**Hand-over after visit: garage chain and two engine rebuilders**

They lift engines out of cars and vans in bays with no power or air. They want a folding engine crane, rated 2,000 kg, that one person can work and put away. We expect 3,000 a year.

What they need:
- Rated loads, with reach taken from the boom's pivot to the hook, boom level: 2,000 kg at 800 mm or more, 1,500 kg at 1,000, 1,000 kg at 1,200, 500 kg at 1,350.
- Hook seat height: with 2,000 kg, from 750 mm or lower to 1,700 or higher. At the longest reach, from 300 or lower to 2,100 or higher.
- The front metre of the base goes under cars with 220 mm of free height.
- Base in use: at most 2,100 x 1,250 mm, wheels swung any way.
- Put away: at most 1,150 x 750 mm of floor, still on wheels, with no large loose parts.
- The hook stays at least 20 mm behind the front wheels' contact points at every setting.
- Hand force: 400 N at most.
- The load stays up when the operator lets go. Lowered as carelessly as possible, a rated load sinks at 0.25 m/s at most.
- The crane refuses to lift somewhere between 100 and 125% of the rated load.
- Mass: 115 kg at most. Two people lift it into a van.

Floors are level concrete, often oily. Indoors, 5 to 40 °C, a few lifts a day.

The maker is a steel fabricator with a machine shop. It can't hone long bores, and it has nobody to lap valve seats by hand.

## Design

**What the load does to the frame**

2,000 kg is 19.6 kN. The hook must stay behind the front wheels, so the crane can't tip forwards on a level floor, but the legs must then reach past the longest hook position. They also carry most of the load, in bending, inside 220 mm of height. Those legs must vanish into 1,150 x 750 mm of floor.

**Legs that fold upwards**

Even for a 1,350 mm reach each leg is about 1.3 m long, so legs that swing flat don't fit the stored floor. Pull-off legs would be large loose parts. I hinge each leg on a pin and swing it up 100 degrees, so that it leans back on the frame. The front pin then goes into a third hole and keeps it there.

Parallel legs inside the 750 mm stored width would put the front casters about 620 mm apart. Splaying them 10 degrees gives 967 mm, with a narrow rear.

With 2,000 kg and the boom level, the hook is 1,045 mm ahead of the rear casters and the front ones 1,721 mm. Each front caster takes 2,000 x 1,045 / 1,721 / 2 = 607 kg. The leg bends over 1,193 mm from its front pin: 5.96 kN x 1,193 mm / 24.2 cm³ = 294 MPa in 70 x 70 x 5 tube. Hand-worked lifting gear is proof tested at 1.5 times its rating, which makes 441 MPa. S355 would yield, so the legs are of S550MC, which holds to 550. A 4 mm wall would see about 345 MPa, and 518 under proof, too near that yield, so the mass goes into 5 mm.

The legs lie in folded channels, each with a small caster underneath. These stand 9 mm clear of the floor with the legs down and carry the front of the folded crane. Under heavy loads the legs flex until they bear too, which relieves the legs. Above their third pin hole the channels see an estimated 323 MPa, or 485 under proof, so they are of S550MC too.

**A post that leans back over its own foot**

The jack should stand nearly upright under the boom. With an upright post below the pivot, the jack's foot would need a bracket about 300 mm long. I lean the post back 14 degrees from a cross member 440 mm ahead of the rear tube. The foot pin is then only 65 mm from the post's face, yet 332 mm ahead of the pivot.

The worst moment at the post's foot comes from 1,500 kg: 14.7 kN x 815 mm = 12 kN m. The post alone would see about 495 MPa. Two flat stays, 40 x 6, tie its top down to the rear of the base, at about 18.5 kN each.

**A boom that slides, with a strap above it**

An extension, 70 x 50 x 5, slides in an 84 x 64 x 6 boom with 1 mm of play a side. One bolt fixes it in four holes, for reaches of 918, 1,128, 1,338 and 1,498 mm. The first three are 210 mm apart. A fourth at the same step would leave the hook only about 18 mm behind the front wheels once 500 kg flexes the legs, so it sits 50 mm further back. A printed strip above the holes gives the rating of each. The 1,000 kg hole governs the extension: 9.81 kN x 484 mm, counted from the inner end of the chain notch in the boom's mouth, / 18.1 cm³ = 262 MPa, or 393 under proof.

Just ahead of the ram lugs, 1,500 kg would put 14.7 kN x 766 mm / 33 cm³ = 341 MPa in the bare boom tube, and 512 under proof. A strap over a short strut takes part of that tension. I estimate 270 MPa at worst, still to be tested, which makes 405 under proof. S355 would yield in boom and extension, so both are of S460MC, which holds to 460. Their tubes and the legs' must be rolled to order; the other box tubes are stock.

**Jack: long stroke or high force**

The ram pushes 310 mm from the pivot and needs 440 mm of stroke. Halving that arm would halve the stroke but double the force, and in the same bore the pressure would pass 850 bar. As laid out, 2,000 kg takes 58 kN with the boom level and 71 kN right down. On a 45 mm bore that is 366 and 448 bar; the boom's own weight adds about 4.

An 11 mm plunger at 452 bar pushes back with 4.3 kN. The lever has 32 mm against 452 mm at mid-grip, so the hand gives 304 N. A 14 mm plunger would ask for about 490 N. The price is speed: 24 mm of plunger travel raises the ram 1.4 mm, so a full lift takes about 300 strokes.

**Holding, lowering and refusing**

An outlet ball, a release ball and the piston seal trap the oil. A 0.7 mm restrictor under the piston limits the descent however far the release is opened. At 369 bar it passes about 0.385 mm² x 0.65 x 291 m/s = 73 cm³/s, which lets the hook down at 0.14 m/s.

The overload valve opens at 460 bar, because the lowest position needs 452. It spills from the pump, ahead of the outlet ball, so it can't drop a hanging load.

**Making 3,000 a year**

- Box tubes are sawn and drilled in jigs; the cross holes for pins and M16 bolts run through both walls.
- Channels, forks and brackets are laser cut and folded, with inside radii no smaller than the plate, then drilled in line.
- Base, post and boom are MIG welded in jigs and powder coated.
- The valve base is sand cast in ductile iron, with 2 degrees of draft, then turned and drilled with straight passages. Its ball seats are reamed, and each ball is struck once to coin its seat, so nobody laps.
- The cylinder is bought as honed tube, 45 x 55, and only sawn, turned at its ends, threaded and drilled.
- Ram, plunger, piston, cap and valve screws are turned; the ram is ground and hard chromed.

**Bought parts**

Casters rated 750 kg, a 10 mm grade 80 chain set with hook, tapered leg pins with clips, M16 and M8 fasteners, balls, seals, sealing plugs, the restrictor and the printed rating strip.

**Order of assembly**

1. Weld and coat base, post and boom.
2. Fit restrictor, balls, plugs, overload valve and release screw to the valve base.
3. Screw in the cylinder, push in the ram with its piston, add the reservoir and tighten the cap.
4. Fit pump and lever, fill, bleed, and set the overload valve.
5. Bolt on the casters and pin the legs.
6. Bolt on post, stays, jack and boom, and stick the rating strip to the boom.
7. Slide in the extension, bolt it, hang the chain and push in the handle.

**Check against the brief**

- Loads and reach: reach met, at 918, 1,128, 1,338 and 1,498 mm for the 800, 1,000, 1,200 and 1,350 asked. Strength holds by calculation at rated load. At 1.5 times that, the four parts that S355 would let yield hold too: 441 MPa in the legs and an estimated 485 in the channels, against 550; 405 in the boom and 393 in the extension, against 460. To be proof tested.
- Hook height: the travel is met, about 650 to 1,940 mm in the 2,000 kg hole, and 280 to 2,390 at the longest reach. Lifting 2,000 kg from the 750 mm asked takes about 418 bar, which leaves 42 below the valve's 460 for the ram's friction; from 650 only 8 are left. That friction has to be measured, and the valve set higher for low positions if it takes more.
- Height under cars: met, 190 mm of the 220 free.
- Base in use: met, about 1,850 x 1,100 mm with the casters swung outwards, against 2,100 x 1,250.
- Put away: met, about 1,010 x 670 mm with the boom down, the extension in and the handle in its keeper on the post; 1,150 x 750 is allowed.
- Hook behind the front wheels: met. At the longest reach it is 75 mm with the wheels trailing, and about 68 once 500 kg flexes the legs, where 20 will do.
- Hand force: 304 N before friction, and I estimate 330 N with it. To be tested. Putting away, one person swings up a 16 kg leg with under 160 N at its end; the pull on the leg pins has yet to be measured against the 400 N.
- Holding: provided for by the balls and seals; leakage to be tested.
- Lowering: 0.14 m/s at 2,000 kg, boom level. I estimate 0.22 at worst, under the limit of 0.25; to be tested, and the restrictor's bore made finer if the hook sinks faster.
- Overload: missed in part. 460 bar is 102% of the 2,000 kg pressure with the boom right down and 125% level, but 157% right up. In the 500 kg hole it is about three times the rated pressure. That puts 3 x 4.9 kN x 644 mm / 18.1 cm³ = 523 MPa in the extension, enough to bend it, so the user must keep to each hole's rating, as printed on the boom. The valve's setting must follow boom angle and hole in use, to open between 100 and 125% everywhere, with the ram's friction counted in; that linkage has to be worked out.
- Mass: missed, at an estimated 124 kg. Legs with a 4 mm wall would save only about 5 of the 9 kg too many, and leave 6% to yield under proof. With one leg off its pins, about 16 kg with its caster, two people would lift about 108, to be weighed with the valve's linkage on: would that do for the buyer?
- Surroundings and use: the NBR seals suit the oil and 5 to 40 °C. Fatigue of the welds at a few lifts a day isn't shown, and has to be worked out before release.

Other trade-offs: the front leg pins carry the frame's weight and draw hard, so the user rocks the crane off that leg first. The casters have no brakes, because the crane must roll as the hook swings on its arc.

**Overload and mass, still to cure**

The valve's linkage isn't yet in the model that follows, and that holds up the crane's release. So do the buyer's answer on the mass and the fatigue of the welds.

design.py (build123d, millimetres) builds the pieces and their assembly, and ends with product, the parts list, where each made piece names the folder of its shop programs. Its other words: bodies: what moves as one, the first standing still; joins: how the copies of a body hold; joints: a tree, each at 0 in the pose drawn; stops: copies that meet at the end of a range; loops: pins that close a linkage; followers: pushed along until they touch; springs: their two ends; order: each copy with the way it comes from, and how far; show: about six seconds of the product at work; carries: the load of its use; yearly: how many are made in a year; spec: the ratings, loads, sizes and flows of such a product. Part 1 of 2:

FILE: design.py
"""Folding engine crane, 2000 kg, with its hand-pumped long-ram jack."""
from math import acos, asin, atan2, cos, degrees, hypot, radians, sin, sqrt, tan

from build123d import *


X, Y, Z = Vector(1, 0, 0), Vector(0, 1, 0), Vector(0, 0, 1)
SIDES = (-1, 1)
UPWARD = (Align.CENTER, Align.CENTER, Align.MIN)
DOWNWARD = (Align.CENTER, Align.CENTER, Align.MAX)

# Box tubes: width, height, wall
TUBE = 70
LEG_TUBE = STUB_TUBE = CROSS_TUBE = POST_TUBE = (TUBE, TUBE, 5)
REAR_TUBE, STRUT_TUBE = (TUBE, TUBE, 3), (35, 35, 3)
BOOM_TUBE, EXTENSION_TUBE = (64, 84, 6), (50, 70, 5)  # telescoping tubes, both rolled to order in S460MC to the tolerances of EN 10305-5; the boom's inner seam is scarfed
TUBE_CORNER = 2  # outside radius, in walls
M16_HOLE, M8_HOLE = 16.5, 9
# Short-threaded bolts: the plain shank passes through both cheeks, and the thread runs out inside the thick washer under the nut
M16_LENGTHS = {"Frame bolt": 115, "Pivot bolt": 125, "Jack bolt": 95, "Ram bolt": 90, "Lock bolt": 100, "Chain bolt": 85}
M16_THREAD, M16_FLATS, WASHER_D, WASHER, NUT_WASHER, SMALL_WASHER = 28, 27, 30, 4, 8, 2

# Casters: wheel diameter, height, trail
BIG_CASTER, SMALL_CASTER = (90, 120, 20), (75, 95, 20)  # the small pair stands clear of the floor, so that the rear wheels stay down; it bears when the legs are folded, or flex under a heavy load
CASTER_PLATE, CASTER_INSET = (96, 56, 4), 52
CASTER_BOLTS = [(x, y) for x in (-38, 38) for y in (-14, 14)]
WHEEL_WIDTH, AXLE, RACE = 32, 12, 58
SWIVELS = (-45, 180, 45, 100, 240, 60)  # rear, front and middle pair

# Base; stations are measured along a side member from the rear tube's axis
BASE_Z = BIG_CASTER[1] + TUBE / 2
REAR_LENGTH, SIDE_Y, SPLAY = 645, 180, 10
STAY_AT, CHANNEL_FROM, HINGE_AT, LOCK_AT, CHANNEL_TO, LEG_TO = 105, 175, 305, 555, 595, 1800
PIN, PIN_LENGTH, PIN_TAPER, LOCK_HOLE, CLIP_WIRE = 16, 112, 20, 17, 3
LEG_HEEL, FOLD = 21, 100
STUB_TO = HINGE_AT - (TUBE - STUB_TUBE[1] * cos(radians(FOLD))) / 2 / sin(radians(FOLD))  # the folded leg leans on the stub's end
PARK_Z, PARK_GAP = 20, 0.2  # the front pin goes in here, close against the folded leg, and keeps it leaning back; set high in the cheek for leverage
PARK_HOLE = (HINGE_AT + ((TUBE + PIN) / 2 + PARK_GAP + PARK_Z * cos(radians(FOLD))) / sin(radians(FOLD)), PARK_Z)
CHANNEL = (TUBE + 2, 6, 14)  # folded pieces: inside width, thickness, inside radius
CHANNEL_RIM, CHANNEL_GAP = 40, 10  # above the pins; room for the heel of the leg as it folds
CHANNEL_DROP, CHANNEL_WIDTH = TUBE / 2 + CHANNEL_GAP + CHANNEL[1], CHANNEL[0] + 2 * CHANNEL[1]
CROSS_X = 440
CROSS_HALF = SIDE_Y + CROSS_X * tan(radians(SPLAY)) - CHANNEL_WIDTH / 2 / cos(radians(SPLAY))
STUB_SHIFT = (CHANNEL[0] - STUB_TUBE[0]) / 2  # the welding jig clamps the stub against the inner flank; the outer weld bridges the play
PIN_CLIP = CHANNEL_WIDTH + 2.3

# Post
FOOT_PLATE, FOOT_BOLT_Y = (90, 200, 8), 70
POST_Z, POST_TOP, LEAN = BASE_Z + TUBE / 2 + FOOT_PLATE[2], 1397, 14
POST_LENGTH = (POST_TOP - POST_Z) / cos(radians(LEAN))
STAY_ON_POST, KEEPER_ON_POST, JACK_ON_POST = 1165, 300, 324
FORK, FORK_LENGTH, FORK_HEIGHT, FORK_HOLE = (BOOM_TUBE[0] + 6, 10, 12), 94, 114, (-14, 82)
BRACKET, BRACKET_SLOPE, BRACKET_REACH, BRACKET_PIN, BRACKET_RIM = (40, 8, 18), 30, 65, 46, 22
STRIP, STRIP_T, STRIP_R, STAY_TAB = 40, 6, 14, 30  # the stays bend close to their bolts, so that the pull doesn't prise them up
KEEPER_LENGTH = 25

# Boom, measured from its pivot
DROOP, BOOM_Z, BOOM_TO, BOOM_HEEL = 3, 74, 895, 40
BOOM_TOP, BOOM_UNDER = BOOM_Z + BOOM_TUBE[1] / 2, BOOM_Z - BOOM_TUBE[1] / 2
PIVOT_BUSH = (24, 3.5, FORK[0] - 1)  # outside, wall, length
BOOM_NOTCH = (41, 38, 8)  # in the underside of the mouth: clears the chain at the shortest reach with the boom up
REACH_HOLES = [140, 350, 560, 720]  # 2000, 1500, 1000 and 500 kg; at the last the hook is still 75 behind the trailing front wheels
RATING_STRIP, RATING_UP = (640, 0.5, 12), 23  # printed with each hole's rating; it lies above the holes, clear of the lock bolt's head
EYE = (310, -8)
LUG_T, LUG_GAP, LUG_TOP, LUG_RIM = 10, 33, 104, 24
STRUT_X, STRUT_LENGTH, STRAP_FROM, STRAP_TO, STRAP_LAP, STRAP_CROWN = 295, 74, -25, 885, 40, 44
STRAP_T, STRAP_R = 8, 18
EXTENSION_LENGTH, EXTENSION_LOCK, CHAIN_HOLE, CHAIN_SLOT = 873, 45, (823, -17), (100, 28, 12)
SLOT_AT = CHAIN_HOLE[0] - 6
CHAIN_LINK, END_LINK, LINKS, HOOK_PIN = (10, 30, 13.5), (10, 44, 20), 6, 12  # wire, pitch, inside width: EN 818-2 chain, and an EN 1677-4 link that takes the bolt

# Jack, measured up from its foot bolt
BORE, CYLINDER_D, RAM_D, STROKE, CLOSED = 45, 55, 32, 440, 745  # 2000 kg takes 370 bar with the boom level, and 450 with it right down
SHELL_D, SHELL_WALL, SHELL_LENGTH, FILL_HOLE, FILL_AT = 80, 2.5, 555, 8, 470
UNDERSIDE, GALLERY, FLOOR, SHELL_SEAT, PUMP_FLOOR, DECK = 28, 39, 50, 68, 58, 78
BASE_D, NOSE, BOSS, JACK_LUG, DRAFT, STOCK = 100, (91, -42, 20), (26, 60), (56, 46, 20), 2, 3
LUG_FIT, LUG_FIT_TO = BRACKET[0] - 1, 24.5  # the lug is milled to fill the bracket, so that the bolt works in shear
PUMP_X, EAR, EAR_Z, ARM, ROCKER = 68, (20, 60, 24), 66, 32, 66
PORT_R, RELEASE_X, LOAD_Y, DELIVERY_Y, INLET_Y, RELIEF_Y = 32.5, 8, -13, -18, -3, 10
SUCTION_D, SUCTION_X = 7, 33.3  # wider than the other ports, so that a deburring tool reaches the inlet drilling at its foot
FRONT_FACE, SIDE_FACE, BOSS_FACE = 88, -39, 57
FINE, COPPER, POINT = 1.5, 2, tan(radians(31))  # thread pitch, sealing rings, slope of a drill's point
BALL, SEAT, CHAMBER, CHECK_DEPTH, RELEASE_DEPTH = 8, 5, 9, 26, 31
RESTRICTOR = (5, 5, 0.7)
RELIEF_SEAT, RELIEF_THREAD, RELIEF_DEPTH, RELIEF_SET, RELIEF_SCREW, TAMPER_PLUG = 2, 14, 53, 20, 8, 10
RELIEF_BORE = RELIEF_THREAD - FINE  # wide enough for the slim chuck that carries the seat's drill and reamer down to its floor
POPPET_LIFT, POPPET_ROOM = 1, 10  # the stem ends further from the setting screw than the spring can be squeezed
CHECK_SPRING, RELIEF_SPRING = (0.4, 5.8, 10, 12), (1.8, 11.6, 9, 41.1)  # wire, outside, active coils, free length; the relief is set to open at 460 bar
PLUNGER_D, PLUNGER_HEAD, PLUNGER_PIN, BARREL_D, BARREL_LENGTH, BARREL_FLATS = 11, 15, 70, 36, 56, (32, 10)
CAP_LENGTH, CAP_SHOULDER, CAP_HEX, CAP_THREAD = 80, 45, (50, 12), 48
CAP_Z = SHELL_SEAT + SHELL_LENGTH - CAP_SHOULDER
PISTON_LENGTH = CAP_Z - FLOOR - STROKE
RAM_EYE = CLOSED - FLOOR - PISTON_LENGTH
SMALL_PIN, SMALL_HOLE, CROSS_PIN, E_CLIP, E_CLIP_AT = 8, 8.2, (4, 28), (7, 14, 0.9), 1.7
SADDLE, SADDLE_PIN, PUMP_LINK, PUMP_LINK_PIN, SMALL_RIM = (16, 3, 3), 16, (23, 3, 3), 17, 9
SADDLE_TAIL, LINK_WEB = (30, 15), 46  # the tail meets the end of the link's web at the top of the stroke
SOCKET_D, SOCKET_WALL, SOCKET_LENGTH, SOCKET_STOP = 28, 2.5, 75, 10
HANDLE_D, HANDLE_WALL, HANDLE_LENGTH, HANDLE_NOTCH = 22, 4, 505, (6, 10, 2.5)
GRIP_D, GRIP_LENGTH, GRIP_END = 28, 100, 4
PUMP_POSE, PUMP_UP = -6, 41.7

# Saw cuts: section, from, to, then (mitre, bevel) of each end
REAR_CUT = (REAR_TUBE, -REAR_LENGTH / 2, REAR_LENGTH / 2)
STUB_CUT = (STUB_TUBE, (TUBE / 2 - STUB_SHIFT * sin(radians(SPLAY))) / cos(radians(SPLAY)), STUB_TO, (SPLAY, 0))
CROSS_CUT = (CROSS_TUBE, -CROSS_HALF, CROSS_HALF, (SPLAY, 0), (-SPLAY, 0))
LEG_CUT = (LEG_TUBE, HINGE_AT - LEG_HEEL, LEG_TO)
POST_CUT = (POST_TUBE, 0, POST_LENGTH, (0, LEAN), (0, LEAN))
BOOM_CUT = (BOOM_TUBE, 0, BOOM_TO, (0, -45))
HEEL_CUT = (BOOM_TUBE, 0, BOOM_Z + BOOM_HEEL, (0, 45))
STRUT_CUT = (STRUT_TUBE, 0, STRUT_LENGTH)
EXTENSION_CUT = (EXTENSION_TUBE, 0, EXTENSION_LENGTH)


def across(width, x, z=0, d=M16_HOLE):
    """A hole along y through both walls: start, direction, diameter, depth."""
    return Vector(x, -width / 2, z), Y, d, width


def caster_holes(x, z, wall):
    return [(Vector(x + dx, dy, z), Z, M8_HOLE, wall) for dx, dy in CASTER_BOLTS]


REAR_CASTER, FRONT_CASTER, MIDDLE_CASTER = REAR_LENGTH / 2 - CASTER_INSET, LEG_TO - CASTER_INSET, CHANNEL_TO - CASTER_INSET
REAR_HOLES = [hole for s in SIDES for hole in caster_holes(s * REAR_CASTER, -TUBE / 2, REAR_TUBE[2])]
STUB_HOLES = [across(STUB_TUBE[0], STAY_AT)]
CROSS_HOLES = [(Vector(s * FOOT_BOLT_Y, 0, -TUBE / 2), Z, M16_HOLE, TUBE) for s in SIDES]
LEG_HOLES = [across(TUBE, HINGE_AT), across(TUBE, LOCK_AT, d=LOCK_HOLE), *caster_holes(FRONT_CASTER, -TUBE / 2, LEG_TUBE[2])]
CHANNEL_HOLES = [*[across(CHANNEL_WIDTH, x, CHANNEL_DROP + z, d) for x, z, d in ((HINGE_AT, 0, M16_HOLE), (*PARK_HOLE, M16_HOLE), (LOCK_AT, 0, LOCK_HOLE))], *caster_holes(MIDDLE_CASTER, 0, CHANNEL[1])]
POST_HOLES = [across(TUBE, STAY_ON_POST)]
FORK_WIDTH, BRACKET_WIDTH, SADDLE_WIDTH, PUMP_LINK_WIDTH = (inside + 2 * t for inside, t, r in (FORK, BRACKET, SADDLE, PUMP_LINK))
FORK_HOLES = [across(FORK_WIDTH, *FORK_HOLE)]
BRACKET_HOLES = [across(BRACKET_WIDTH, 0, BRACKET_PIN)]
BOOM_HOLES = [across(BOOM_TUBE[0], x) for x in REACH_HOLES]
HEEL_HOLES = [across(BOOM_TUBE[0], BOOM_Z, d=PIVOT_BUSH[0])]
STRUT_HOLES = [(Vector(STRUT_LENGTH / 2, STRUT_TUBE[0] / 2, 0), -Y, 4, STRUT_TUBE[2])]  # weld vent
EXTENSION_HOLES = [across(EXTENSION_TUBE[0], EXTENSION_LOCK), across(EXTENSION_TUBE[0], *CHAIN_HOLE)]
SADDLE_HOLES = [across(SADDLE_WIDTH, x, SADDLE_PIN, SMALL_HOLE) for x in (0, ARM)]
PUMP_LINK_HOLES = [across(PUMP_LINK_WIDTH, x, PUMP_LINK_PIN, SMALL_HOLE) for x in (0, ROCKER)]
SOCKET_HOLES = [across(SOCKET_D, 0, SOCKET_STOP, CROSS_PIN[0])]
SHELL_HOLES = [(Vector(0, SHELL_D / 2, FILL_AT), -Y, FILL_HOLE, 2 * SHELL_WALL)]

# Turned pieces: outlines are (diameter, z), or (diameter, z, radius) at an arc's end; grooves are (diameter, from z, to z)
SHELL_BORE, RAM_FIT, PISTON_FIT, PLUNGER_FIT = SHELL_D - 2 * SHELL_WALL, RAM_D - 0.1, BORE - 0.1, PLUNGER_D - 0.04
SHELL_OUT = [(SHELL_D - 1.6, 0), (SHELL_D, 2), (SHELL_D, SHELL_LENGTH)]  # lead-ins for both O-rings
SHELL_IN = [(SHELL_BORE, 0), (SHELL_BORE, SHELL_LENGTH - 2), (SHELL_BORE + 1.6, SHELL_LENGTH)]
CYLINDER_LENGTH, CYLINDER_THREAD, CYLINDER_MOUTH = SHELL_LENGTH, 18, SHELL_LENGTH - 21
CYLINDER_OUT = [(CYLINDER_D - 2, 0), (CYLINDER_D, 1), (CYLINDER_D, CYLINDER_LENGTH)]
CYLINDER_RELIEF = (CAP_THREAD + 0.4, CYLINDER_MOUTH - 7, CYLINDER_MOUTH)
CYLINDER_IN = [(BORE, 0), (BORE, CYLINDER_RELIEF[1] - 3), (CAP_THREAD - FINE, CYLINDER_RELIEF[1]), (CAP_THREAD, CYLINDER_RELIEF[1]), (CAP_THREAD, CYLINDER_LENGTH)]
CYLINDER_HOLES = [across(CYLINDER_D, 0, sum(CYLINDER_RELIEF[1:]) / 2, 5)]  # they vent the rod side and take a pin spanner; they lie in the relief, where the piston seal can't touch them
FOOT_SEAL = (47, 2)  # an O-ring under the cylinder's end, which is screwed down metal to metal
CYLINDER_Z = FLOOR + 0.75 * FOOT_SEAL[1]
PISTON_GROOVE, BACKUP = (39.3, 10, 16.2), 1.5
RAM_THREAD, RAM_STUB = 20, 23
PISTON_OUT = [(24, 0), (24, 2), (PISTON_FIT - 2, 2), (PISTON_FIT, 4), (PISTON_FIT, 30), (40, 33), (40, PISTON_LENGTH)]
PISTON_TAP, PISTON_DRILL, PISTON_FLATS = RAM_STUB + 3, RAM_STUB + 8, (36, 16)
RAM_OUT = [(RAM_THREAD - 2, -RAM_STUB), (RAM_THREAD, 1 - RAM_STUB), (RAM_THREAD, 0), (RAM_FIT, 0), (RAM_FIT, RAM_EYE + 18), (RAM_FIT - 3, RAM_EYE + 22)]
RAM_RELIEF, RAM_HOLES = (RAM_THREAD - 2.3, -3, 0), [across(RAM_D, 0, RAM_EYE)]
CAP_SPIGOT, CAP_NECK = CAP_SHOULDER - 14, CAP_LENGTH - CAP_HEX[1]
CAP_OUT = [(BORE - 3, 0), (BORE - 1, 1), (BORE - 1, 9), (CAP_THREAD, 11), (CAP_THREAD, CAP_SPIGOT), (SHELL_BORE - 2.8, CAP_SPIGOT), (SHELL_BORE - 0.8, CAP_SPIGOT + 2),
           (SHELL_BORE - 0.8, CAP_SHOULDER), (SHELL_D, CAP_SHOULDER), (SHELL_D, CAP_NECK - 10), (SHELL_D - 20, CAP_NECK, 10), (SHELL_D - 20, CAP_LENGTH)]
WIPER_GROOVE = (40, CAP_LENGTH - 7, CAP_LENGTH - 2)  # closed by a lip, behind which the wiper snaps
CAP_IN = [(RAM_D, 0), (RAM_D, WIPER_GROOVE[1]), (RAM_D + 4, WIPER_GROOVE[1]), (RAM_D + 4, CAP_LENGTH)]
CAP_RELIEF, CAP_GROOVE, ROD_GROOVE = (CAP_THREAD - 2.3, CAP_SPIGOT - 4, CAP_SPIGOT), (70.2, 36, 40), (36.8, 64, 68)
BARREL_THREAD, BARREL_NOSE, BARREL_SHOULDER = 24, 6, 19.5
BARREL_OUT = [(21.6, 0), (21.6, BARREL_NOSE), (BARREL_THREAD, BARREL_NOSE + 1.2), (BARREL_THREAD, BARREL_SHOULDER), (BARREL_D, BARREL_SHOULDER), (BARREL_D, BARREL_LENGTH - 1), (BARREL_D - 2, BARREL_LENGTH)]
BARREL_IN = [(PLUNGER_D, 0), (PLUNGER_D, BARREL_LENGTH - 1.5), (PLUNGER_D + 1.7, BARREL_LENGTH)]
BARREL_RELIEF = (BARREL_THREAD - 2.3, BARREL_SHOULDER - 3, BARREL_SHOULDER)
PLUNGER_OUT = [(PLUNGER_FIT - 2, 0), (PLUNGER_FIT, 1), (PLUNGER_FIT, PLUNGER_PIN - 12), (PLUNGER_HEAD, PLUNGER_PIN - 9), (PLUNGER_HEAD, PLUNGER_PIN + 8), (PLUNGER_HEAD - 4, PLUNGER_PIN + 10)]
PLUNGER_GROOVE, PLUNGER_HOLES = (7.8, 6, 10.2), [across(PLUNGER_HEAD, 0, PLUNGER_PIN, SMALL_HOLE)]
VALVE_THREAD, PLUG_HEX, PLUG_SHANK, PLUG_TIP, PLUG_WASHER = 10, (14, 6), 12, 19.5, 1
PLUG_OUT = [(4.4, -PLUG_TIP), (4.4, -PLUG_SHANK), (VALVE_THREAD - 1.6, -PLUG_SHANK), (VALVE_THREAD, 0.8 - PLUG_SHANK), (VALVE_THREAD, 0)]
PLUG_RELIEF = (8.5, -2, 0)
BALL_LIFT_OFF = sqrt(BALL**2 - SEAT**2) / 2  # from a seat's edge to its ball's centre
CHECK_BALL, RELEASE_BALL = (depth + (CHAMBER - SEAT) / 2 * POINT - BALL_LIFT_OFF for depth in (CHECK_DEPTH, RELEASE_DEPTH))
STEM, STEM_COLLAR, STEM_FACE, STEM_PIN, RELEASE_TURNS = 12, 16, RELEASE_BALL - BALL / 2, 43, 2
STOP_WASHER, STOP_AT = (6.4, 17, 3), 13  # stands in the neck of the release screw, so that it can't be screwed out under pressure
RELEASE_NECK = (8, STEM_FACE - RELEASE_TURNS, STEM_FACE + STOP_WASHER[2] + 2)
RELEASE_OUT = [(7, 0), (7, 5), (VALVE_THREAD, 6.5), (VALVE_THREAD, STEM_COLLAR), (STEM - 1.1, STEM_COLLAR), (STEM - 0.1, STEM_COLLAR + 1), (STEM - 0.1, STEM_PIN + 5), (STEM - 2.1, STEM_PIN + 6)]
RELEASE_RELIEF, RELEASE_GROOVE, RELEASE_HOLES = (8.5, STEM_COLLAR - 2, STEM_COLLAR), (8.8, 18.5, 21.2), [across(STEM, 0, STEM_PIN, CROSS_PIN[0])]
POPPET_SEAT = RELIEF_DEPTH + (RELIEF_BORE - RELIEF_SEAT) / 2 * POINT  # depth of the seat's edge
POPPET_D, POPPET_STEM, POPPET_FLANGE, POPPET_TOP = RELIEF_BORE - 1, 7.5, 6.5, POPPET_SEAT - RELIEF_SET - POPPET_ROOM
POPPET_OUT = [(RELIEF_SEAT - 1, -0.8), (RELIEF_SEAT + 3, 2.4), (RELIEF_SEAT + 3, POPPET_FLANGE - 2), (POPPET_D, POPPET_FLANGE - 2), (POPPET_D, POPPET_FLANGE), (POPPET_STEM, POPPET_FLANGE), (POPPET_STEM, POPPET_TOP)]
BASE_IN = [*[(FOOT_SEAL[0] + 2 * FOOT_SEAL[1], z) for z in (FLOOR, CYLINDER_Z)], (CYLINDER_D, CYLINDER_Z), (CYLINDER_D, SHELL_SEAT),
           (SHELL_D + 0.5, SHELL_SEAT), (SHELL_D + 0.5, DECK - 1), (SHELL_D + 1.5, DECK)]
BASE_RELIEF, SHELL_GROOVE = (CYLINDER_D + 0.4, CYLINDER_Z, CYLINDER_Z + 3), (84.8, SHELL_SEAT + 3, SHELL_SEAT + 7)

# Oil runs from the reservoir past the inlet ball to the pump, then past the outlet ball, along the delivery drilling and through the restrictor under the piston;
# it returns through the restrictor and past the release ball. The overload poppet spills from the pump, ahead of the outlet ball, so it can't let a load down.
# Drillings of the valve base: mouth, direction, steps of (diameter, depth[, "flat", "ream" or a thread's pitch])
INLET, OUTLET = (Vector(FRONT_FACE, INLET_Y, GALLERY), -X), (Vector(PUMP_X, SIDE_FACE, GALLERY), Y)
RELEASE, RELIEF = (Vector(RELEASE_X, -BOSS_FACE, GALLERY), Y), (Vector(-BOSS_FACE, RELIEF_Y, GALLERY), X)
GALLERIES, GALLERY_END, LOAD_PORT = [Vector(FRONT_FACE, y, GALLERY) for y in (DELIVERY_Y, RELIEF_Y)], RELEASE_X - 1, Vector(RELEASE_X, LOAD_Y, FLOOR)
RESERVOIR_PORTS = [(SUCTION_X, INLET_Y, SUCTION_D), (RELEASE_X, -sqrt(PORT_R**2 - RELEASE_X**2), SEAT), (-sqrt(PORT_R**2 - RELIEF_Y**2), RELIEF_Y, SEAT)]

DRILLINGS = [  # every tap goes three pitches or more past its screw
    (Vector(PUMP_X, 0, DECK), -Z, [(BARREL_THREAD - FINE, DECK - PUMP_FLOOR, "flat"), (SEAT, DECK - GALLERY), (BARREL_THREAD, 17.5, FINE)]),
    *[(Vector(x, y, SHELL_SEAT), -Z, [(d, SHELL_SEAT - GALLERY)]) for x, y, d in RESERVOIR_PORTS],
    (LOAD_PORT, -Z, [(4.2, FLOOR - GALLERY), (RESTRICTOR[0], 8, 0.8)]),
    *[(*valve, [(18, 0, "flat"), (CHAMBER, CHECK_DEPTH), (SEAT - 0.2, depth), (SEAT, CHECK_DEPTH + 4, "ream"), (VALVE_THREAD, 14.5, 1)])
      for valve, depth in ((INLET, FRONT_FACE - SUCTION_X), (OUTLET, RELIEF_Y - SIDE_FACE - 1))],
    *[(mouth, -X, [(10, 0, "flat"), (7, FRONT_FACE - GALLERY_END), (8, 11, 1)]) for mouth in GALLERIES],
    (Vector(PUMP_X + EAR[0] / 2, ARM, EAR_Z), -X, [(SMALL_HOLE, EAR[0] + 1)]),
    (*RELIEF, [(18, 0, "flat"), (RELIEF_BORE, RELIEF_DEPTH), (RELIEF_THREAD, RELIEF_SET + 6, FINE)]),
    (Vector(0, -JACK_LUG[1] / 2, 0), Y, [(M16_HOLE, JACK_LUG[1] + 1)]),
    (*RELEASE, [(18, 0, "flat"), (CHAMBER, RELEASE_DEPTH), (STEM - 0.3, 10.5, "flat"), (STEM + 1.5, 0), (SEAT - 0.2, BOSS_FACE + LOAD_Y + 2),
                (STEM, 10, "ream"), (SEAT, RELEASE_DEPTH + 4, "ream"), (VALVE_THREAD, 23, 1)]),
    (RELEASE[0] + Z * STOP_AT, Y, [(22, 0, "flat"), (5, 14), (6, 10, 1)]),
]
RELIEF_HOLES = [(RELIEF[0] + X * RELIEF_DEPTH, X, RELIEF_SEAT, BOSS_FACE + GALLERY_END - RELIEF_DEPTH)]

# Frames of the sub-assemblies; in CRANE, x runs along the legs and y to the far side
CRANE, AHEAD, ACROSS = Rot(0, 0, -90), -Y, X
SIDE = {s: CRANE * Pos(0, s * SIDE_Y, BASE_Z) * Rot(0, 0, s * SPLAY) for s in SIDES}
STUB = {s: SIDE[s] * Pos(0, -s * STUB_SHIFT, 0) for s in SIDES}
POST = CRANE * Pos(CROSS_X, 0, POST_Z) * Rot(0, -90 - LEAN, 0)
POST_HEAD = Pos((POST * Pos(POST_LENGTH, 0, 0)).position) * CRANE
BOOM = POST_HEAD * Pos(FORK_HOLE[0], 0, FORK_HOLE[1]) * Rot(0, DROOP, 0)
JACK_FOOT = (POST * Pos(JACK_ON_POST, 0, -POST_TUBE[1] / 2 - BRACKET_REACH)).position
RAM_TIP = (BOOM * Pos(EYE[0], 0, EYE[1])).position
JACK_LENGTH = (RAM_TIP - JACK_FOOT).length
JACK = Pos(JACK_FOOT) * CRANE * Rot(0, degrees(asin((RAM_TIP - JACK_FOOT).dot(AHEAD) / JACK_LENGTH)), 0)


def drill(holes):
    for start, way, d, depth in holes:
        with Locations(Plane(start, z_dir=way)):
            Cylinder(d / 2, depth, align=UPWARD, mode=Mode.SUBTRACT)


def box_tube(section, x0, x1, start=(0, 0), end=(0, 0), holes=()):
    """Box tube along x, sawn and drilled."""
    w, h, wall = section
    with BuildPart() as tube:
        with BuildSketch(Plane.YZ.offset(x0 - h)):
            RectangleRounded(w, h, TUBE_CORNER * wall)
            RectangleRounded(w - 2 * wall, h - 2 * wall, (TUBE_CORNER - 1) * wall, mode=Mode.SUBTRACT)
        extrude(amount=x1 - x0 + 2 * h)
        for x, (mitre, bevel), keep in ((x0, start, Keep.TOP), (x1, end, Keep.BOTTOM)):
            split(bisect_by=Plane((x, 0, 0), z_dir=(1, -tan(radians(mitre)), -tan(radians(bevel)))), keep=keep)
        drill(holes)
    return tube.part


def round_tube(d, wall, length, holes=()):
    with BuildPart() as tube:
        Cylinder(d / 2, length, align=UPWARD)
        Hole(d / 2 - wall)
        drill(holes)
    return tube.part


def folded(section, flank, holes):
    """Plate folded to a U along x, its web on z = 0; flank is its outline from the side."""
    inside, t, r = section
    with BuildPart() as u:
        with BuildSketch(Plane.YZ) as end:
            Rectangle(inside + 2 * t, 2 * FORK_HEIGHT, align=(Align.CENTER, Align.MIN))
            fillet(end.vertices().group_by(Axis.Y)[0], r + t)
            with Locations((0, t)):
                RectangleRounded(inside, 4 * FORK_HEIGHT, r, align=(Align.CENTER, Align.MIN), mode=Mode.SUBTRACT)
        extrude(amount=2 * CHANNEL_TO, both=True)
        with BuildSketch(Plane.XZ):
            add(flank)
        extrude(amount=inside, both=True, mode=Mode.INTERSECT)
        drill(holes)
    return u.part


def outline(*corners):
    """A flat outline from corners (x, y) or (x, y, radius)."""
    with BuildSketch() as shape:
        Polygon(*[c[:2] for c in corners], align=None)
        for x, y, radius in (c for c in corners if len(c) == 3):
            fillet(shape.vertices().sort_by_distance((x, y, 0))[0], radius)
    return shape.sketch


def turned(outside, inside=(), grooves=(), holes=()):
    """A piece turned about z from its outlines, with its grooves and cross holes."""
    points = [*outside, *reversed(inside or [(0, outside[0][1]), (0, outside[-1][1])])]
    with BuildPart() as piece:
        with BuildSketch(Plane.XZ):
            with BuildLine():
                for (d0, z0, *_), (d1, z1, *arc) in zip(points, points[1:] + points[:1]):
                    RadiusArc((d0 / 2, z0), (d1 / 2, z1), -arc[0]) if arc else Line((d0 / 2, z0), (d1 / 2, z1))
            make_face()
            for d, z0, z1 in grooves:
                with Locations((d / 2, z0)):
                    Rectangle(SHELL_D, z1 - z0, align=Align.MIN, mode=Mode.SUBTRACT)
        revolve(axis=Axis.Z)
        drill(holes)
    return piece.part


def recess(d, z0, z1):
    """A groove inside a bore on z."""
    drill([(Z * z0, Z, d, z1 - z0)])


# Frame
def make_rear_tube():
    return box_tube(*REAR_CUT, holes=REAR_HOLES)


def make_side_stub():
    return box_tube(*STUB_CUT, holes=STUB_HOLES)


def make_cross_member():
    return box_tube(*CROSS_CUT, holes=CROSS_HOLES)


def make_leg():
    return box_tube(*LEG_CUT, holes=LEG_HOLES)


def make_post():
    return box_tube(*POST_CUT, holes=POST_HOLES)


def channel_flank():
    top = CHANNEL_DROP + CHANNEL_RIM
    return outline((CHANNEL_FROM, 0), (CHANNEL_TO, 0), (CHANNEL_TO, top, 4), (CHANNEL_FROM, top, 4))


def make_channel():
    return folded(CHANNEL, channel_flank(), CHANNEL_HOLES)


def make_foot_plate():
    with BuildPart() as plate:
        with BuildSketch():
            RectangleRounded(*FOOT_PLATE[:2], 6)
            with GridLocations(0, 2 * FOOT_BOLT_Y, 1, 2):
                Circle(M16_HOLE / 2 + 0.5, mode=Mode.SUBTRACT)
        extrude(amount=FOOT_PLATE[2])
    return plate.part


def fork_flank():
    half = FORK_LENGTH / 2
    return outline((-half, 0), (half, 0), (half, FORK_HEIGHT, 8), (-half, FORK_HEIGHT, 8))


def make_post_fork():
    return folded(FORK, fork_flank(), FORK_HOLES)


def bracket_flank():
    """Flanks and web lie on the post and are welded all round; the top edge is square to it, and the web slopes up under the jack."""
    s, c = sin(radians(BRACKET_SLOPE)), cos(radians(BRACKET_SLOPE))
    heel = -(s * BRACKET_PIN + BRACKET_REACH) / c
    top = (s * BRACKET_RIM - c * BRACKET_REACH, BRACKET_PIN + c * BRACKET_RIM + s * BRACKET_REACH)
    return outline((heel, 0), (-BRACKET_RIM / 2, 0), (-BRACKET_RIM / 2, BRACKET[1]), (BRACKET_RIM, BRACKET_PIN - BRACKET_RIM / 2, BRACKET_RIM - 4),
                   (BRACKET_RIM, BRACKET_PIN + BRACKET_RIM * (1 - s) / c, BRACKET_RIM), top)


def make_jack_bracket():
    return folded(BRACKET, bracket_flank(), BRACKET_HOLES)


def make_handle_keeper():
    return round_tube(SOCKET_D, SOCKET_WALL, KEEPER_LENGTH)


def stay_layout(s):
    """The stay's middle plane and, in it, each end's bend axis, bend angle and hole before bending."""
    seats = [POST * Pos(STAY_ON_POST, s * (TUBE + STRIP_T) / 2, 0), STUB[s] * Pos(STAY_AT, -s * (STUB_TUBE[0] + STRIP_T) / 2, 0)]
    holes, normals = [p.position for p in seats], [p.y_axis.direction for p in seats]
    run = (holes[1] - holes[0]).normalized()
    knees = [h - (run - n * run.dot(n)).normalized() * end * STAY_TAB for h, n, end in zip(holes, normals, SIDES)]
    run, mean = (knees[1] - knees[0]).normalized(), normals[0] + normals[1]
    middle = Plane(knees[0], x_dir=run, z_dir=mean - run * mean.dot(run))
    ends = []
    for hole, knee, normal in zip(holes, knees, normals):
        knee, normal = middle.to_local_coords(knee), middle.to_local_coords(middle.origin + normal)
        axis, angle = Axis(knee, Z.cross(normal)), Z.get_angle(normal)
        ends.append((axis, angle, knee + (middle.to_local_coords(hole) - knee).rotate(Axis((0, 0, 0), axis.direction), -angle)))
    return middle, ends


def stay_blank(s):
    top, foot = (hole for axis, angle, hole in stay_layout(s)[1])
    with BuildSketch() as blank:
        with Locations(((top.X + foot.X) / 2, 0)):
            RectangleRounded(foot.X - top.X + STRIP + 20, STRIP, 12)
    return blank.sketch


def stay_holes(s):
    """Drilled after bending, square to each end."""
    ends = [(axis.position + (hole - axis.position).rotate(Axis((0, 0, 0), axis.direction), angle), Z.rotate(Axis((0, 0, 0), axis.direction), angle)) for axis, angle, hole in stay_layout(s)[1]]
    return [(middle - way * STRIP_T / 2, way, M16_HOLE + 0.5, STRIP_T) for middle, way in ends]


def make_stay(s):
    """Flat bar with two slanted bends, so that it lies flat on the post and on the splayed stub."""
    bar, tabs = extrude(stay_blank(s), STRIP_T / 2, both=True), []
    middle = bar
    for axis, angle, hole in stay_layout(s)[1]:
        outward = axis.direction.cross(Z)
        outward *= 1 if outward.dot(hole - axis.position) > 0 else -1
        mitre = Plane(axis.position, z_dir=outward.rotate(Axis((0, 0, 0), axis.direction), angle / 2))
        tabs.append(split(bar.rotate(axis, angle), mitre, Keep.TOP))
        middle = split(middle, mitre, Keep.BOTTOM)
    with BuildPart() as stay:
        add([middle, *tabs])  # the two shallow bends are drawn without their radius
        drill(stay_holes(s))
    return stay.part


def make_near_stay():
    return make_stay(-1)


def make_far_stay():
    return make_stay(1)


# Boom
def make_boom():
    with BuildPart() as boom:
        add(box_tube(*BOOM_CUT, holes=BOOM_HOLES))
        with BuildSketch(Plane.XY.offset(-BOOM_TUBE[1] / 2)), Locations((BOOM_TO, 0)):
            RectangleRounded(2 * BOOM_NOTCH[0], *BOOM_NOTCH[1:])
        extrude(amount=BOOM_TUBE[2], mode=Mode.SUBTRACT)
    return boom.part


def make_boom_heel():
    return box_tube(*HEEL_CUT, holes=HEEL_HOLES)


def make_pivot_bush():
    return round_tube(*PIVOT_BUSH)


def make_strut():
    return box_tube(*STRUT_CUT, holes=STRUT_HOLES)


STRAP_LINE = [Vector(x, 0, z + STRAP_T / 2) for x, z in ((STRAP_FROM, 0), (STRAP_FROM + STRAP_LAP, 0), (STRUT_X - STRAP_CROWN / 2, STRUT_LENGTH),
                                                         (STRUT_X + STRAP_CROWN / 2, STRUT_LENGTH), (STRAP_TO - STRAP_LAP, 0), (STRAP_TO, 0))]


def make_strap():
    with BuildPart() as strap:
        with BuildLine():
            FilletPolyline(*STRAP_LINE, radius=STRAP_R + STRAP_T / 2)
        with BuildSketch(Plane.YZ.shift_origin((0, 0, STRAP_T / 2)).offset(STRAP_FROM)):
            Rectangle(STRIP, STRAP_T)
        sweep()
    return strap.part


def make_ram_lug():
    top = BOOM_UNDER - EYE[1]
    with BuildPart() as lug:
        with BuildSketch():
            add(outline((-LUG_RIM, -LUG_RIM, 16), (LUG_RIM, -LUG_RIM, 16), (LUG_TOP / 2, top), (-LUG_TOP / 2, top)))
            Circle(M16_HOLE / 2, mode=Mode.SUBTRACT)
        extrude(amount=LUG_T)
    return lug.part


def make_extension():
    with BuildPart() as extension:
        add(box_tube(*EXTENSION_CUT, holes=EXTENSION_HOLES))
        with BuildSketch(Plane.XY.offset(-EXTENSION_TUBE[1] / 2)), Locations((SLOT_AT, 0)):
            RectangleRounded(*CHAIN_SLOT)
        extrude(amount=EXTENSION_TUBE[2], mode=Mode.SUBTRACT)
    return extension.part


# Jack
def valve_casting():
    """The valve base as cast, parted at its deck, which carries machining stock."""
    deck = Plane.XY.offset(DECK + STOCK)
    with BuildPart() as casting:
        with BuildSketch(deck) as plan:
            Circle(BASE_D / 2)
            add(outline((0, NOSE[1]), (NOSE[0], NOSE[1], 8), (NOSE[0], NOSE[2], 4), (0, NOSE[2])))
            with Locations((RELEASE_X, -BOSS[1] / 2), Pos(-BOSS[1] / 2, RELIEF_Y) * Rot(0, 0, 90)):
                RectangleRounded(*BOSS, 4)
            fillet([v for v in plan.vertices() if abs(hypot(v.X, v.Y) - BASE_D / 2) < 0.01 and abs(v.Y) > 1], 4)
        extrude(amount=UNDERSIDE - DECK - STOCK, taper=DRAFT)
        with BuildSketch(deck), Locations((PUMP_X, ARM + 11 - EAR[1] / 2)):
            RectangleRounded(*EAR[:2], 3)
        extrude(amount=-EAR[2] - STOCK, taper=DRAFT)
        fillet([e for e in casting.edges(Select.NEW) if abs(e.center().Y - NOSE[2]) < 2 and e.center().Z < DECK], 2.5)
        length, width, rim = JACK_LUG
        with BuildSketch(Plane.XZ):
            add(outline((-rim, -rim, rim - 2), (rim, -rim, rim - 2), (length / 2, UNDERSIDE), (-length / 2, UNDERSIDE)))
        lug = extrude(amount=width / 2, both=True, mode=Mode.PRIVATE)
        with BuildSketch(Plane.XY.offset(UNDERSIDE)):
            Rectangle(2 * length, width)
        add(lug & extrude(amount=-UNDERSIDE - rim, taper=DRAFT, mode=Mode.PRIVATE))
        underside = casting.faces().filter_by_position(Axis.Z, UNDERSIDE - 0.1, UNDERSIDE + 0.1).sort_by(SortBy.AREA)[-1]
        fillet(underside.inner_wires()[0].edges(), 3)
    return casting.part


def make_valve_base():
    with BuildPart() as base:
        add(valve_casting())
        split(bisect_by=Plane.XY.offset(DECK), keep=Keep.BOTTOM)
        with Locations((0, 0, LUG_FIT_TO)), GridLocations(0, LUG_FIT + 10, 1, 2):
            Box(BASE_D, 10, BASE_D, align=DOWNWARD, mode=Mode.SUBTRACT)
        add(turned(BASE_IN), mode=Mode.SUBTRACT)
        recess(*BASE_RELIEF)
        recess(*SHELL_GROOVE)
        for mouth, way, steps in DRILLINGS:
            for d, depth, *kind in steps:
                drill([(mouth - way * 4, way, d, depth + 4)])
                if not kind:
                    with Locations(Plane(mouth + way * depth, z_dir=way)):
                        Cone(d / 2, 0, d / 2 * POINT, align=UPWARD, mode=Mode.SUBTRACT)
        drill(RELIEF_HOLES)
    return base.part


def make_cylinder():
    with BuildPart() as cylinder:
        add(turned(CYLINDER_OUT, CYLINDER_IN, holes=CYLINDER_HOLES))
        recess(*CYLINDER_RELIEF)
    return cylinder.part


def make_reservoir():
    return turned(SHELL_OUT, SHELL_IN, holes=SHELL_HOLES)


def make_cap():
    with BuildPart() as cap:
        add(turned(CAP_OUT, CAP_IN, [CAP_RELIEF, CAP_GROOVE]))
        recess(*ROD_GROOVE)
        recess(*WIPER_GROOVE)
        with BuildSketch(Plane.XY.offset(CAP_NECK)):
            Circle(SHELL_D / 2)
            RegularPolygon(CAP_HEX[0] / 2, 6, major_radius=False, mode=Mode.SUBTRACT)
        extrude(amount=CAP_HEX[1], mode=Mode.SUBTRACT)
    return cap.part


def make_ram():
    return turned(RAM_OUT, grooves=[RAM_RELIEF], holes=RAM_HOLES)

def make_piston():
    top = Z * PISTON_LENGTH
    with BuildPart() as piston:
        add(turned(PISTON_OUT, grooves=[PISTON_GROOVE], holes=[(top, -Z, RAM_THREAD, PISTON_TAP), (top, -Z, RAM_THREAD - FINE, PISTON_DRILL)]))
        with Locations(top), GridLocations(0, PISTON_FLATS[0] + 10, 1, 2):
            Box(BORE, 10, PISTON_FLATS[1], align=DOWNWARD, mode=Mode.SUBTRACT)  # spanner flats; the ram is held by a bar through its eye
    return piston.part


def make_pump_barrel():
    with BuildPart() as barrel:
        add(turned(BARREL_OUT, BARREL_IN, [BARREL_RELIEF]))
        with Locations((0, 0, BARREL_LENGTH)), GridLocations(0, BARREL_FLATS[0] + 10, 1, 2):
            Box(BARREL_D, 10, BARREL_FLATS[1], align=DOWNWARD, mode=Mode.SUBTRACT)  # spanner flats
    return barrel.part


def make_plunger():
    return turned(PLUNGER_OUT, grooves=[PLUNGER_GROOVE], holes=PLUNGER_HOLES)


def make_valve_plug():
    """Closes a check valve's bore; its tip guides the spring and limits the ball's lift."""
    with BuildPart() as plug:
        add(turned(PLUG_OUT, grooves=[PLUG_RELIEF]))
        with BuildSketch():
            RegularPolygon(PLUG_HEX[0] / 2, 6, major_radius=False)
        extrude(amount=PLUG_HEX[1])
    return plug.part


def make_release_screw():
    return turned(RELEASE_OUT, grooves=[RELEASE_RELIEF, RELEASE_GROOVE, RELEASE_NECK], holes=RELEASE_HOLES)


def make_poppet():
    return turned(POPPET_OUT)


CHECK_FITTED, RELIEF_FITTED = CHECK_BALL - BALL_LIFT_OFF - PLUG_SHANK + PLUG_WASHER, POPPET_SEAT - POPPET_FLANGE - RELIEF_SET


def make_check_spring():
    return round_tube(CHECK_SPRING[1], CHECK_SPRING[0], CHECK_FITTED)


def make_relief_spring():
    return round_tube(RELIEF_SPRING[1], RELIEF_SPRING[0], RELIEF_FITTED)


def make_fill_plug():
    """Hollow rubber bung, the underside of its head on z = 0."""
    return turned([(FILL_HOLE - 1.5, -7), (FILL_HOLE + 2, -4), (FILL_HOLE + 2, -3.2), (FILL_HOLE + 1, -2.7), (FILL_HOLE + 1, 0), (14, 0), (14, 1.5), (12, 2.5)], holes=[(Z * -7, Z, 3.5, 6)])


def saddle_flank():
    low, (tail, tip) = SADDLE_PIN + SMALL_RIM, SADDLE_TAIL
    return outline((-tail, 0), (ARM + SMALL_RIM, 0), (ARM + SMALL_RIM, low, SMALL_RIM), (-4, low, SMALL_RIM), (-tail, tip, 2))


def make_saddle():
    return folded(SADDLE, saddle_flank(), SADDLE_HOLES)


def pump_link_flank():
    top, bend = PUMP_LINK_PIN + SMALL_RIM, PUMP_LINK[1] + PUMP_LINK[2] + 1
    return outline((-SMALL_RIM, 0), (LINK_WEB, 0), (LINK_WEB, bend), (ROCKER + SMALL_RIM, bend, SMALL_RIM), (ROCKER + SMALL_RIM, top, SMALL_RIM), (-SMALL_RIM, top, SMALL_RIM))


def make_pump_link():
    return folded(PUMP_LINK, pump_link_flank(), PUMP_LINK_HOLES)


def make_socket():
    return round_tube(SOCKET_D, SOCKET_WALL, SOCKET_LENGTH, SOCKET_HOLES)


def make_handle():
    with BuildPart() as handle:
        add(round_tube(HANDLE_D, HANDLE_WALL, HANDLE_LENGTH))
        with BuildSketch(Plane.XZ):
            RectangleRounded(HANDLE_NOTCH[0], 2 * HANDLE_NOTCH[1], HANDLE_NOTCH[2])  # fits the release screw's cross pin
        extrude(amount=HANDLE_D, both=True, mode=Mode.SUBTRACT)
    return handle.part


def make_grip():
    return turned([(GRIP_D - 2, 0), (GRIP_D, 1), (GRIP_D, GRIP_LENGTH - 7), (GRIP_D - 14, GRIP_LENGTH, 7)], holes=[(Z * 0, Z, HANDLE_D - 1, GRIP_LENGTH - GRIP_END)])


# Bought parts
def make_rating_strip():
    return Box(*RATING_STRIP)


def make_bolt(d, length, flats, head):
    with BuildPart() as bolt:
        add(make_nut(0, flats, head))
        Cylinder(d / 2, length, align=DOWNWARD)
        chamfer(bolt.edges().sort_by(Axis.Z)[0], 0.6)
    return bolt.part


def make_nut(d, flats, height, collar=0):
    corners, edge = flats / cos(radians(30)), flats * 0.062
    with BuildPart() as nut:
        with BuildSketch():
            RegularPolygon(flats / 2, 6, major_radius=False)
        extrude(amount=height)
        add(turned([(flats, 0), (corners, edge), (corners, height - edge), (flats, height)]), mode=Mode.INTERSECT)
        if collar:
            add(turned([(0.94 * flats, height), (0.94 * flats, height + collar / 2), (0.8 * flats, height + collar)]))
        if d:
            Hole(d / 2)
    return nut.part


def make_ring(bore, outside, height):
    return round_tube(outside, (outside - bore) / 2, height)


def make_backup_ring(bore, outside):
    with BuildPart() as ring:
        add(make_ring(bore, outside, BACKUP))
        Box(BORE, 0.5, 2 * BACKUP, align=Align.MIN, mode=Mode.SUBTRACT)
    return ring.part


def make_o_ring(bore, cord):
    return Torus((bore + cord) / 2, cord / 2)


def make_set_screw(d, length, bore=0):
    with BuildPart() as screw:
        Cylinder(d / 2, length, align=DOWNWARD)
        with BuildSketch():
            RegularPolygon(d / 4, 6, major_radius=False)
        extrude(amount=-length / 2, mode=Mode.SUBTRACT)
        if bore:
            Hole(bore / 2)
    return screw.part


def make_stop_screw():
    with BuildPart() as screw:
        add(turned([(4.8, -10), (6, -9.4), (6, 0), (10, 0), (10, 5.4), (9, 6)]))
        with BuildSketch(Plane.XY.offset(6)):
            RegularPolygon(2.5, 6, major_radius=False)
        extrude(amount=-3.3, mode=Mode.SUBTRACT)
    return screw.part


def make_leg_pin():
    """Hitch pin with a pull ring and a long taper that draws the holes into line, the underside of its head on z = 0."""
    with BuildPart() as pin:
        add(turned([(PIN / 2, -PIN_LENGTH), (PIN - 0.1, PIN_TAPER - PIN_LENGTH), (PIN - 0.1, 0), (22, 0), (22, 10), (18, 12)], holes=[(Vector(-PIN / 2, 0, -PIN_CLIP), X, CLIP_WIRE + 0.5, PIN)]))
        with Locations(Pos(0, 0, 25) * Rot(90, 0, 0)):
            Torus(19, 1.5)
    return pin.part


def make_r_clip():
    with BuildPart() as clip:
        with BuildLine() as wire:
            FilletPolyline((20, 0), (-40, 0), (-40, 16), (-25, 16), (-14, 4), (0, 10.4), (13, 4), (22, 9), radius=4)
        with BuildSketch(Plane(wire.line @ 0, z_dir=wire.line % 0)):
            Circle(CLIP_WIRE / 2)
        sweep()
    return clip.part


def make_clevis_pin(grip):
    return turned([(SMALL_PIN, -grip - 4), (SMALL_PIN, 0), (12, 0), (12, 2.5)], grooves=[(E_CLIP[0], -grip - E_CLIP_AT, -grip - E_CLIP_AT + E_CLIP[2] + 0.05)])


def make_e_clip():
    with BuildPart() as clip:
        add(make_ring(*E_CLIP))
        with Locations((7, 0)):
            Box(14, 5.8, 2, mode=Mode.SUBTRACT)
    return clip.part


def make_caster_plate():
    with BuildPart() as plate:
        with BuildSketch():
            RectangleRounded(*CASTER_PLATE[:2], 6)
            with Locations(*CASTER_BOLTS):
                Circle(M8_HOLE / 2, mode=Mode.SUBTRACT)
        extrude(amount=-CASTER_PLATE[2])
        Cylinder(RACE / 2 - 2, 10, align=DOWNWARD)
    return plate.part


def make_caster_fork(wheel, height, trail):
    axle, half = wheel / 2 - height, WHEEL_WIDTH / 2 + 1
    with BuildPart() as fork:
        with Locations((0, 0, -10)):
            Cylinder(RACE / 2, 6, align=DOWNWARD)
        for face in (half, -half - 3):
            with BuildSketch(Plane.XZ.offset(face)):
                add(outline((-20, -13), (-20, -24, 10), (trail - 9, axle - 11, 9), (trail + 14, axle - 11, 9), (21, -24), (20, -13)))
            extrude(amount=3)
        with Locations(Pos(trail, 0, axle) * Rot(90, 0, 0)):
            Cylinder(AXLE / 2, 2 * half + 6)
        with BuildSketch(Plane.XZ.offset(half + 3), Plane.XZ.offset(-half - 9)), Locations((trail, axle)):
            RegularPolygon(8, 6, major_radius=False)
        extrude(amount=6)
    return fork.part


def make_caster_wheel(d):
    with BuildPart() as wheel:
        Cylinder(d / 2, WHEEL_WIDTH)
        fillet(wheel.edges().filter_by(GeomType.CIRCLE), 4)
        with BuildSketch(Plane.XY.offset(4), Plane.XY.offset(-WHEEL_WIDTH / 2)):
            Circle(d / 2 - 8)
            Circle(AXLE, mode=Mode.SUBTRACT)
        extrude(amount=WHEEL_WIDTH / 2 - 4, mode=Mode.SUBTRACT)
        Hole(AXLE / 2 + 0.1)
        with PolarLocations(0.28 * d, 6):
            Hole(d / 12)
    return wheel.part


def make_chain_link(d, pitch, inside):
    """The inside of its upper end on z = 0."""
    with BuildPart() as link:
        with BuildSketch(Plane.XZ, mode=Mode.PRIVATE) as path, Locations((0, -pitch / 2)):
            SlotOverall(pitch + d, inside + d, rotation=90)
        wire = path.sketch.wire()
        with BuildSketch(Plane(wire @ 0, z_dir=wire % 0)):
            Circle(d / 2)
        sweep(path=wire)
    return link.part


def make_hook():
    """Clevis hook with its latch, the clevis pin on the origin."""
    spine = [(0, -22, 8), (13, -38, 9), (24, -60, 10), (19, -81, 11), (0, -90, 11), (-19, -82, 9), (-28, -66, 6), (-33, -54, 3.5)]  # x, z, radius
    with BuildPart() as hook:
        path = Edge.make_spline([(x, 0, z) for x, z, r in spine])
        add(Solid.sweep_multi([Wire.make_circle(r, Plane((x, 0, z), x_dir=Y, z_dir=path.tangent_at(Vector(x, 0, z)))) for x, z, r in spine], Wire([path])))
        with BuildSketch(Plane.XZ):
            add(outline((-11, -30, 8), (11, -30, 8), (11, 11, 10), (-11, 11, 10)))
        extrude(amount=12, both=True)
        Box(30, CHAIN_LINK[0] + 2, 34, mode=Mode.SUBTRACT)
        Cylinder(HOOK_PIN / 2, 30, rotation=(90, 0, 0))
        with BuildSketch(Plane.XZ):
            Polygon((-9, -22), (-30, -59), (-28, -60), (-7, -23), align=None)
        extrude(amount=4, both=True)
    return hook.part


def facing(place, at, way):
    """A frame at a point of place, its z axis along way."""
    return place * Location(Plane(at, z_dir=way))


def pump_pose(angle):
    """The link's lean and the height of its upper pin, with the handle at angle."""
    inward = ARM * (1 - cos(radians(angle)))
    return degrees(asin(inward / ROCKER)), EAR_Z + sqrt(ROCKER**2 - inward**2)


# Places of the copies
FROM_NEAR, FLIP = Rot(90, 0, 0), Rot(180, 0, 0)
REAR = CRANE * Pos(0, 0, BASE_Z) * Rot(0, 0, 90)
CHANNELS = [SIDE[s] * Pos(0, 0, -CHANNEL_DROP) for s in SIDES]
BRACKET_PLACE = Pos(JACK_FOOT) * CRANE * Rot(0, -LEAN - BRACKET_SLOPE, 0) * Pos(0, 0, -BRACKET_PIN)
EXTENSION = BOOM * Pos(REACH_HOLES[1] - EXTENSION_LOCK, 0, BOOM_Z)
CHAIN = Pos((EXTENSION * Pos(CHAIN_HOLE[0], 0, CHAIN_HOLE[1])).position) * CRANE
CASTERS = [*[REAR * Pos(s * REAR_CASTER, 0, -TUBE / 2) for s in SIDES], *[SIDE[s] * Pos(FRONT_CASTER, 0, -TUBE / 2) for s in SIDES], *[c * Pos(MIDDLE_CASTER, 0, 0) for c in CHANNELS]]
CASTER_SIZES, CASTER_WALLS = 4 * [BIG_CASTER] + 2 * [SMALL_CASTER], [wall for wall in (REAR_TUBE[2], LEG_TUBE[2], CHANNEL[1]) for s in SIDES]
CASTER_FORKS = [Pos(c.position) * CRANE * Rot(0, 0, swivel) for c, swivel in zip(CASTERS, SWIVELS)]
CASTER_WHEELS = [f * Pos(trail, 0, d / 2 - height) * FROM_NEAR for f, (d, height, trail) in zip(CASTER_FORKS, CASTER_SIZES)]
# Bolted joints: the face under the head, z out of it, and the grip
CASTER_JOINTS = [(c * (Pos(x, y, -CASTER_PLATE[2]) * FLIP if k < 4 else Pos(x, y, wall)), wall + CASTER_PLATE[2]) for k, (c, wall) in enumerate(zip(CASTERS, CASTER_WALLS)) for x, y in CASTER_BOLTS]
FRAME_JOINTS = [*[(CRANE * Pos(CROSS_X, s * FOOT_BOLT_Y, POST_Z), TUBE + FOOT_PLATE[2]) for s in SIDES], *[(facing(STUB[s], (STAY_AT, s * STUB_TUBE[0] / 2, 0), s * Y), STUB_TUBE[0] + STRIP_T) for s in SIDES],
                (POST * Pos(STAY_ON_POST, -TUBE / 2 - STRIP_T, 0) * FROM_NEAR, TUBE + 2 * STRIP_T)]
PIVOT_JOINT, JACK_JOINT, LOCK_JOINT, RAM_JOINT, CHAIN_JOINT = ((place * Pos(0, -grip / 2, 0) * FROM_NEAR, grip) for place, grip in (
    (BOOM, FORK_WIDTH), (JACK, BRACKET_WIDTH), (BOOM * Pos(REACH_HOLES[1], 0, BOOM_Z), BOOM_TUBE[0]), (Pos(RAM_TIP) * CRANE, LUG_GAP + 2 * LUG_T), (CHAIN, EXTENSION_TUBE[0])))
M16_JOINTS = [*FRAME_JOINTS, PIVOT_JOINT, JACK_JOINT, RAM_JOINT, LOCK_JOINT, CHAIN_JOINT]
LINK_TOPS = [CHAIN * Pos(0, 0, PIN / 2 - END_LINK[1] - k * CHAIN_LINK[1]) for k in range(LINKS + 1)]
LEG_PINS = [SIDE[s] * Pos(at, 0, 0) * Rot(-90 * s, 0, s * turn) * Pos(0, 0, CHANNEL_WIDTH / 2) for at, turn in ((HINGE_AT, 0), (LOCK_AT, 90)) for s in SIDES]
R_CLIPS = [pin * Pos(0, 0, -PIN_CLIP) for pin in LEG_PINS]
RAM_OUT_BY = JACK_LENGTH - CLOSED
PISTON, CAP = JACK * Pos(0, 0, FLOOR + RAM_OUT_BY), JACK * Pos(0, 0, CAP_Z)
CHECKS, RELEASE_BORE, RELIEF_PLACE = [facing(JACK, at, -way) for at, way in (INLET, OUTLET)], facing(JACK, RELEASE[0], -Y), facing(JACK, RELIEF[0], -X)
RELEASE_SCREW, RELEASE_STOP = RELEASE_BORE * Pos(0, 0, -STEM_FACE), facing(JACK, RELEASE[0] + Z * STOP_AT, -Y)
FILL_PLUG = facing(JACK, SHELL_HOLES[0][0] + Z * SHELL_SEAT, Y)
PUMP = JACK * Pos(PUMP_X, 0, 0) * Rot(0, 0, -90)  # x along the handle
LINK = PUMP * Pos(-ARM, 0, EAR_Z) * Rot(0, pump_pose(PUMP_POSE)[0] - 90, 0) * FLIP
LEVER = PUMP * Pos(-ARM * cos(radians(PUMP_POSE)), 0, pump_pose(PUMP_POSE)[1]) * Rot(0, -PUMP_POSE, 0)
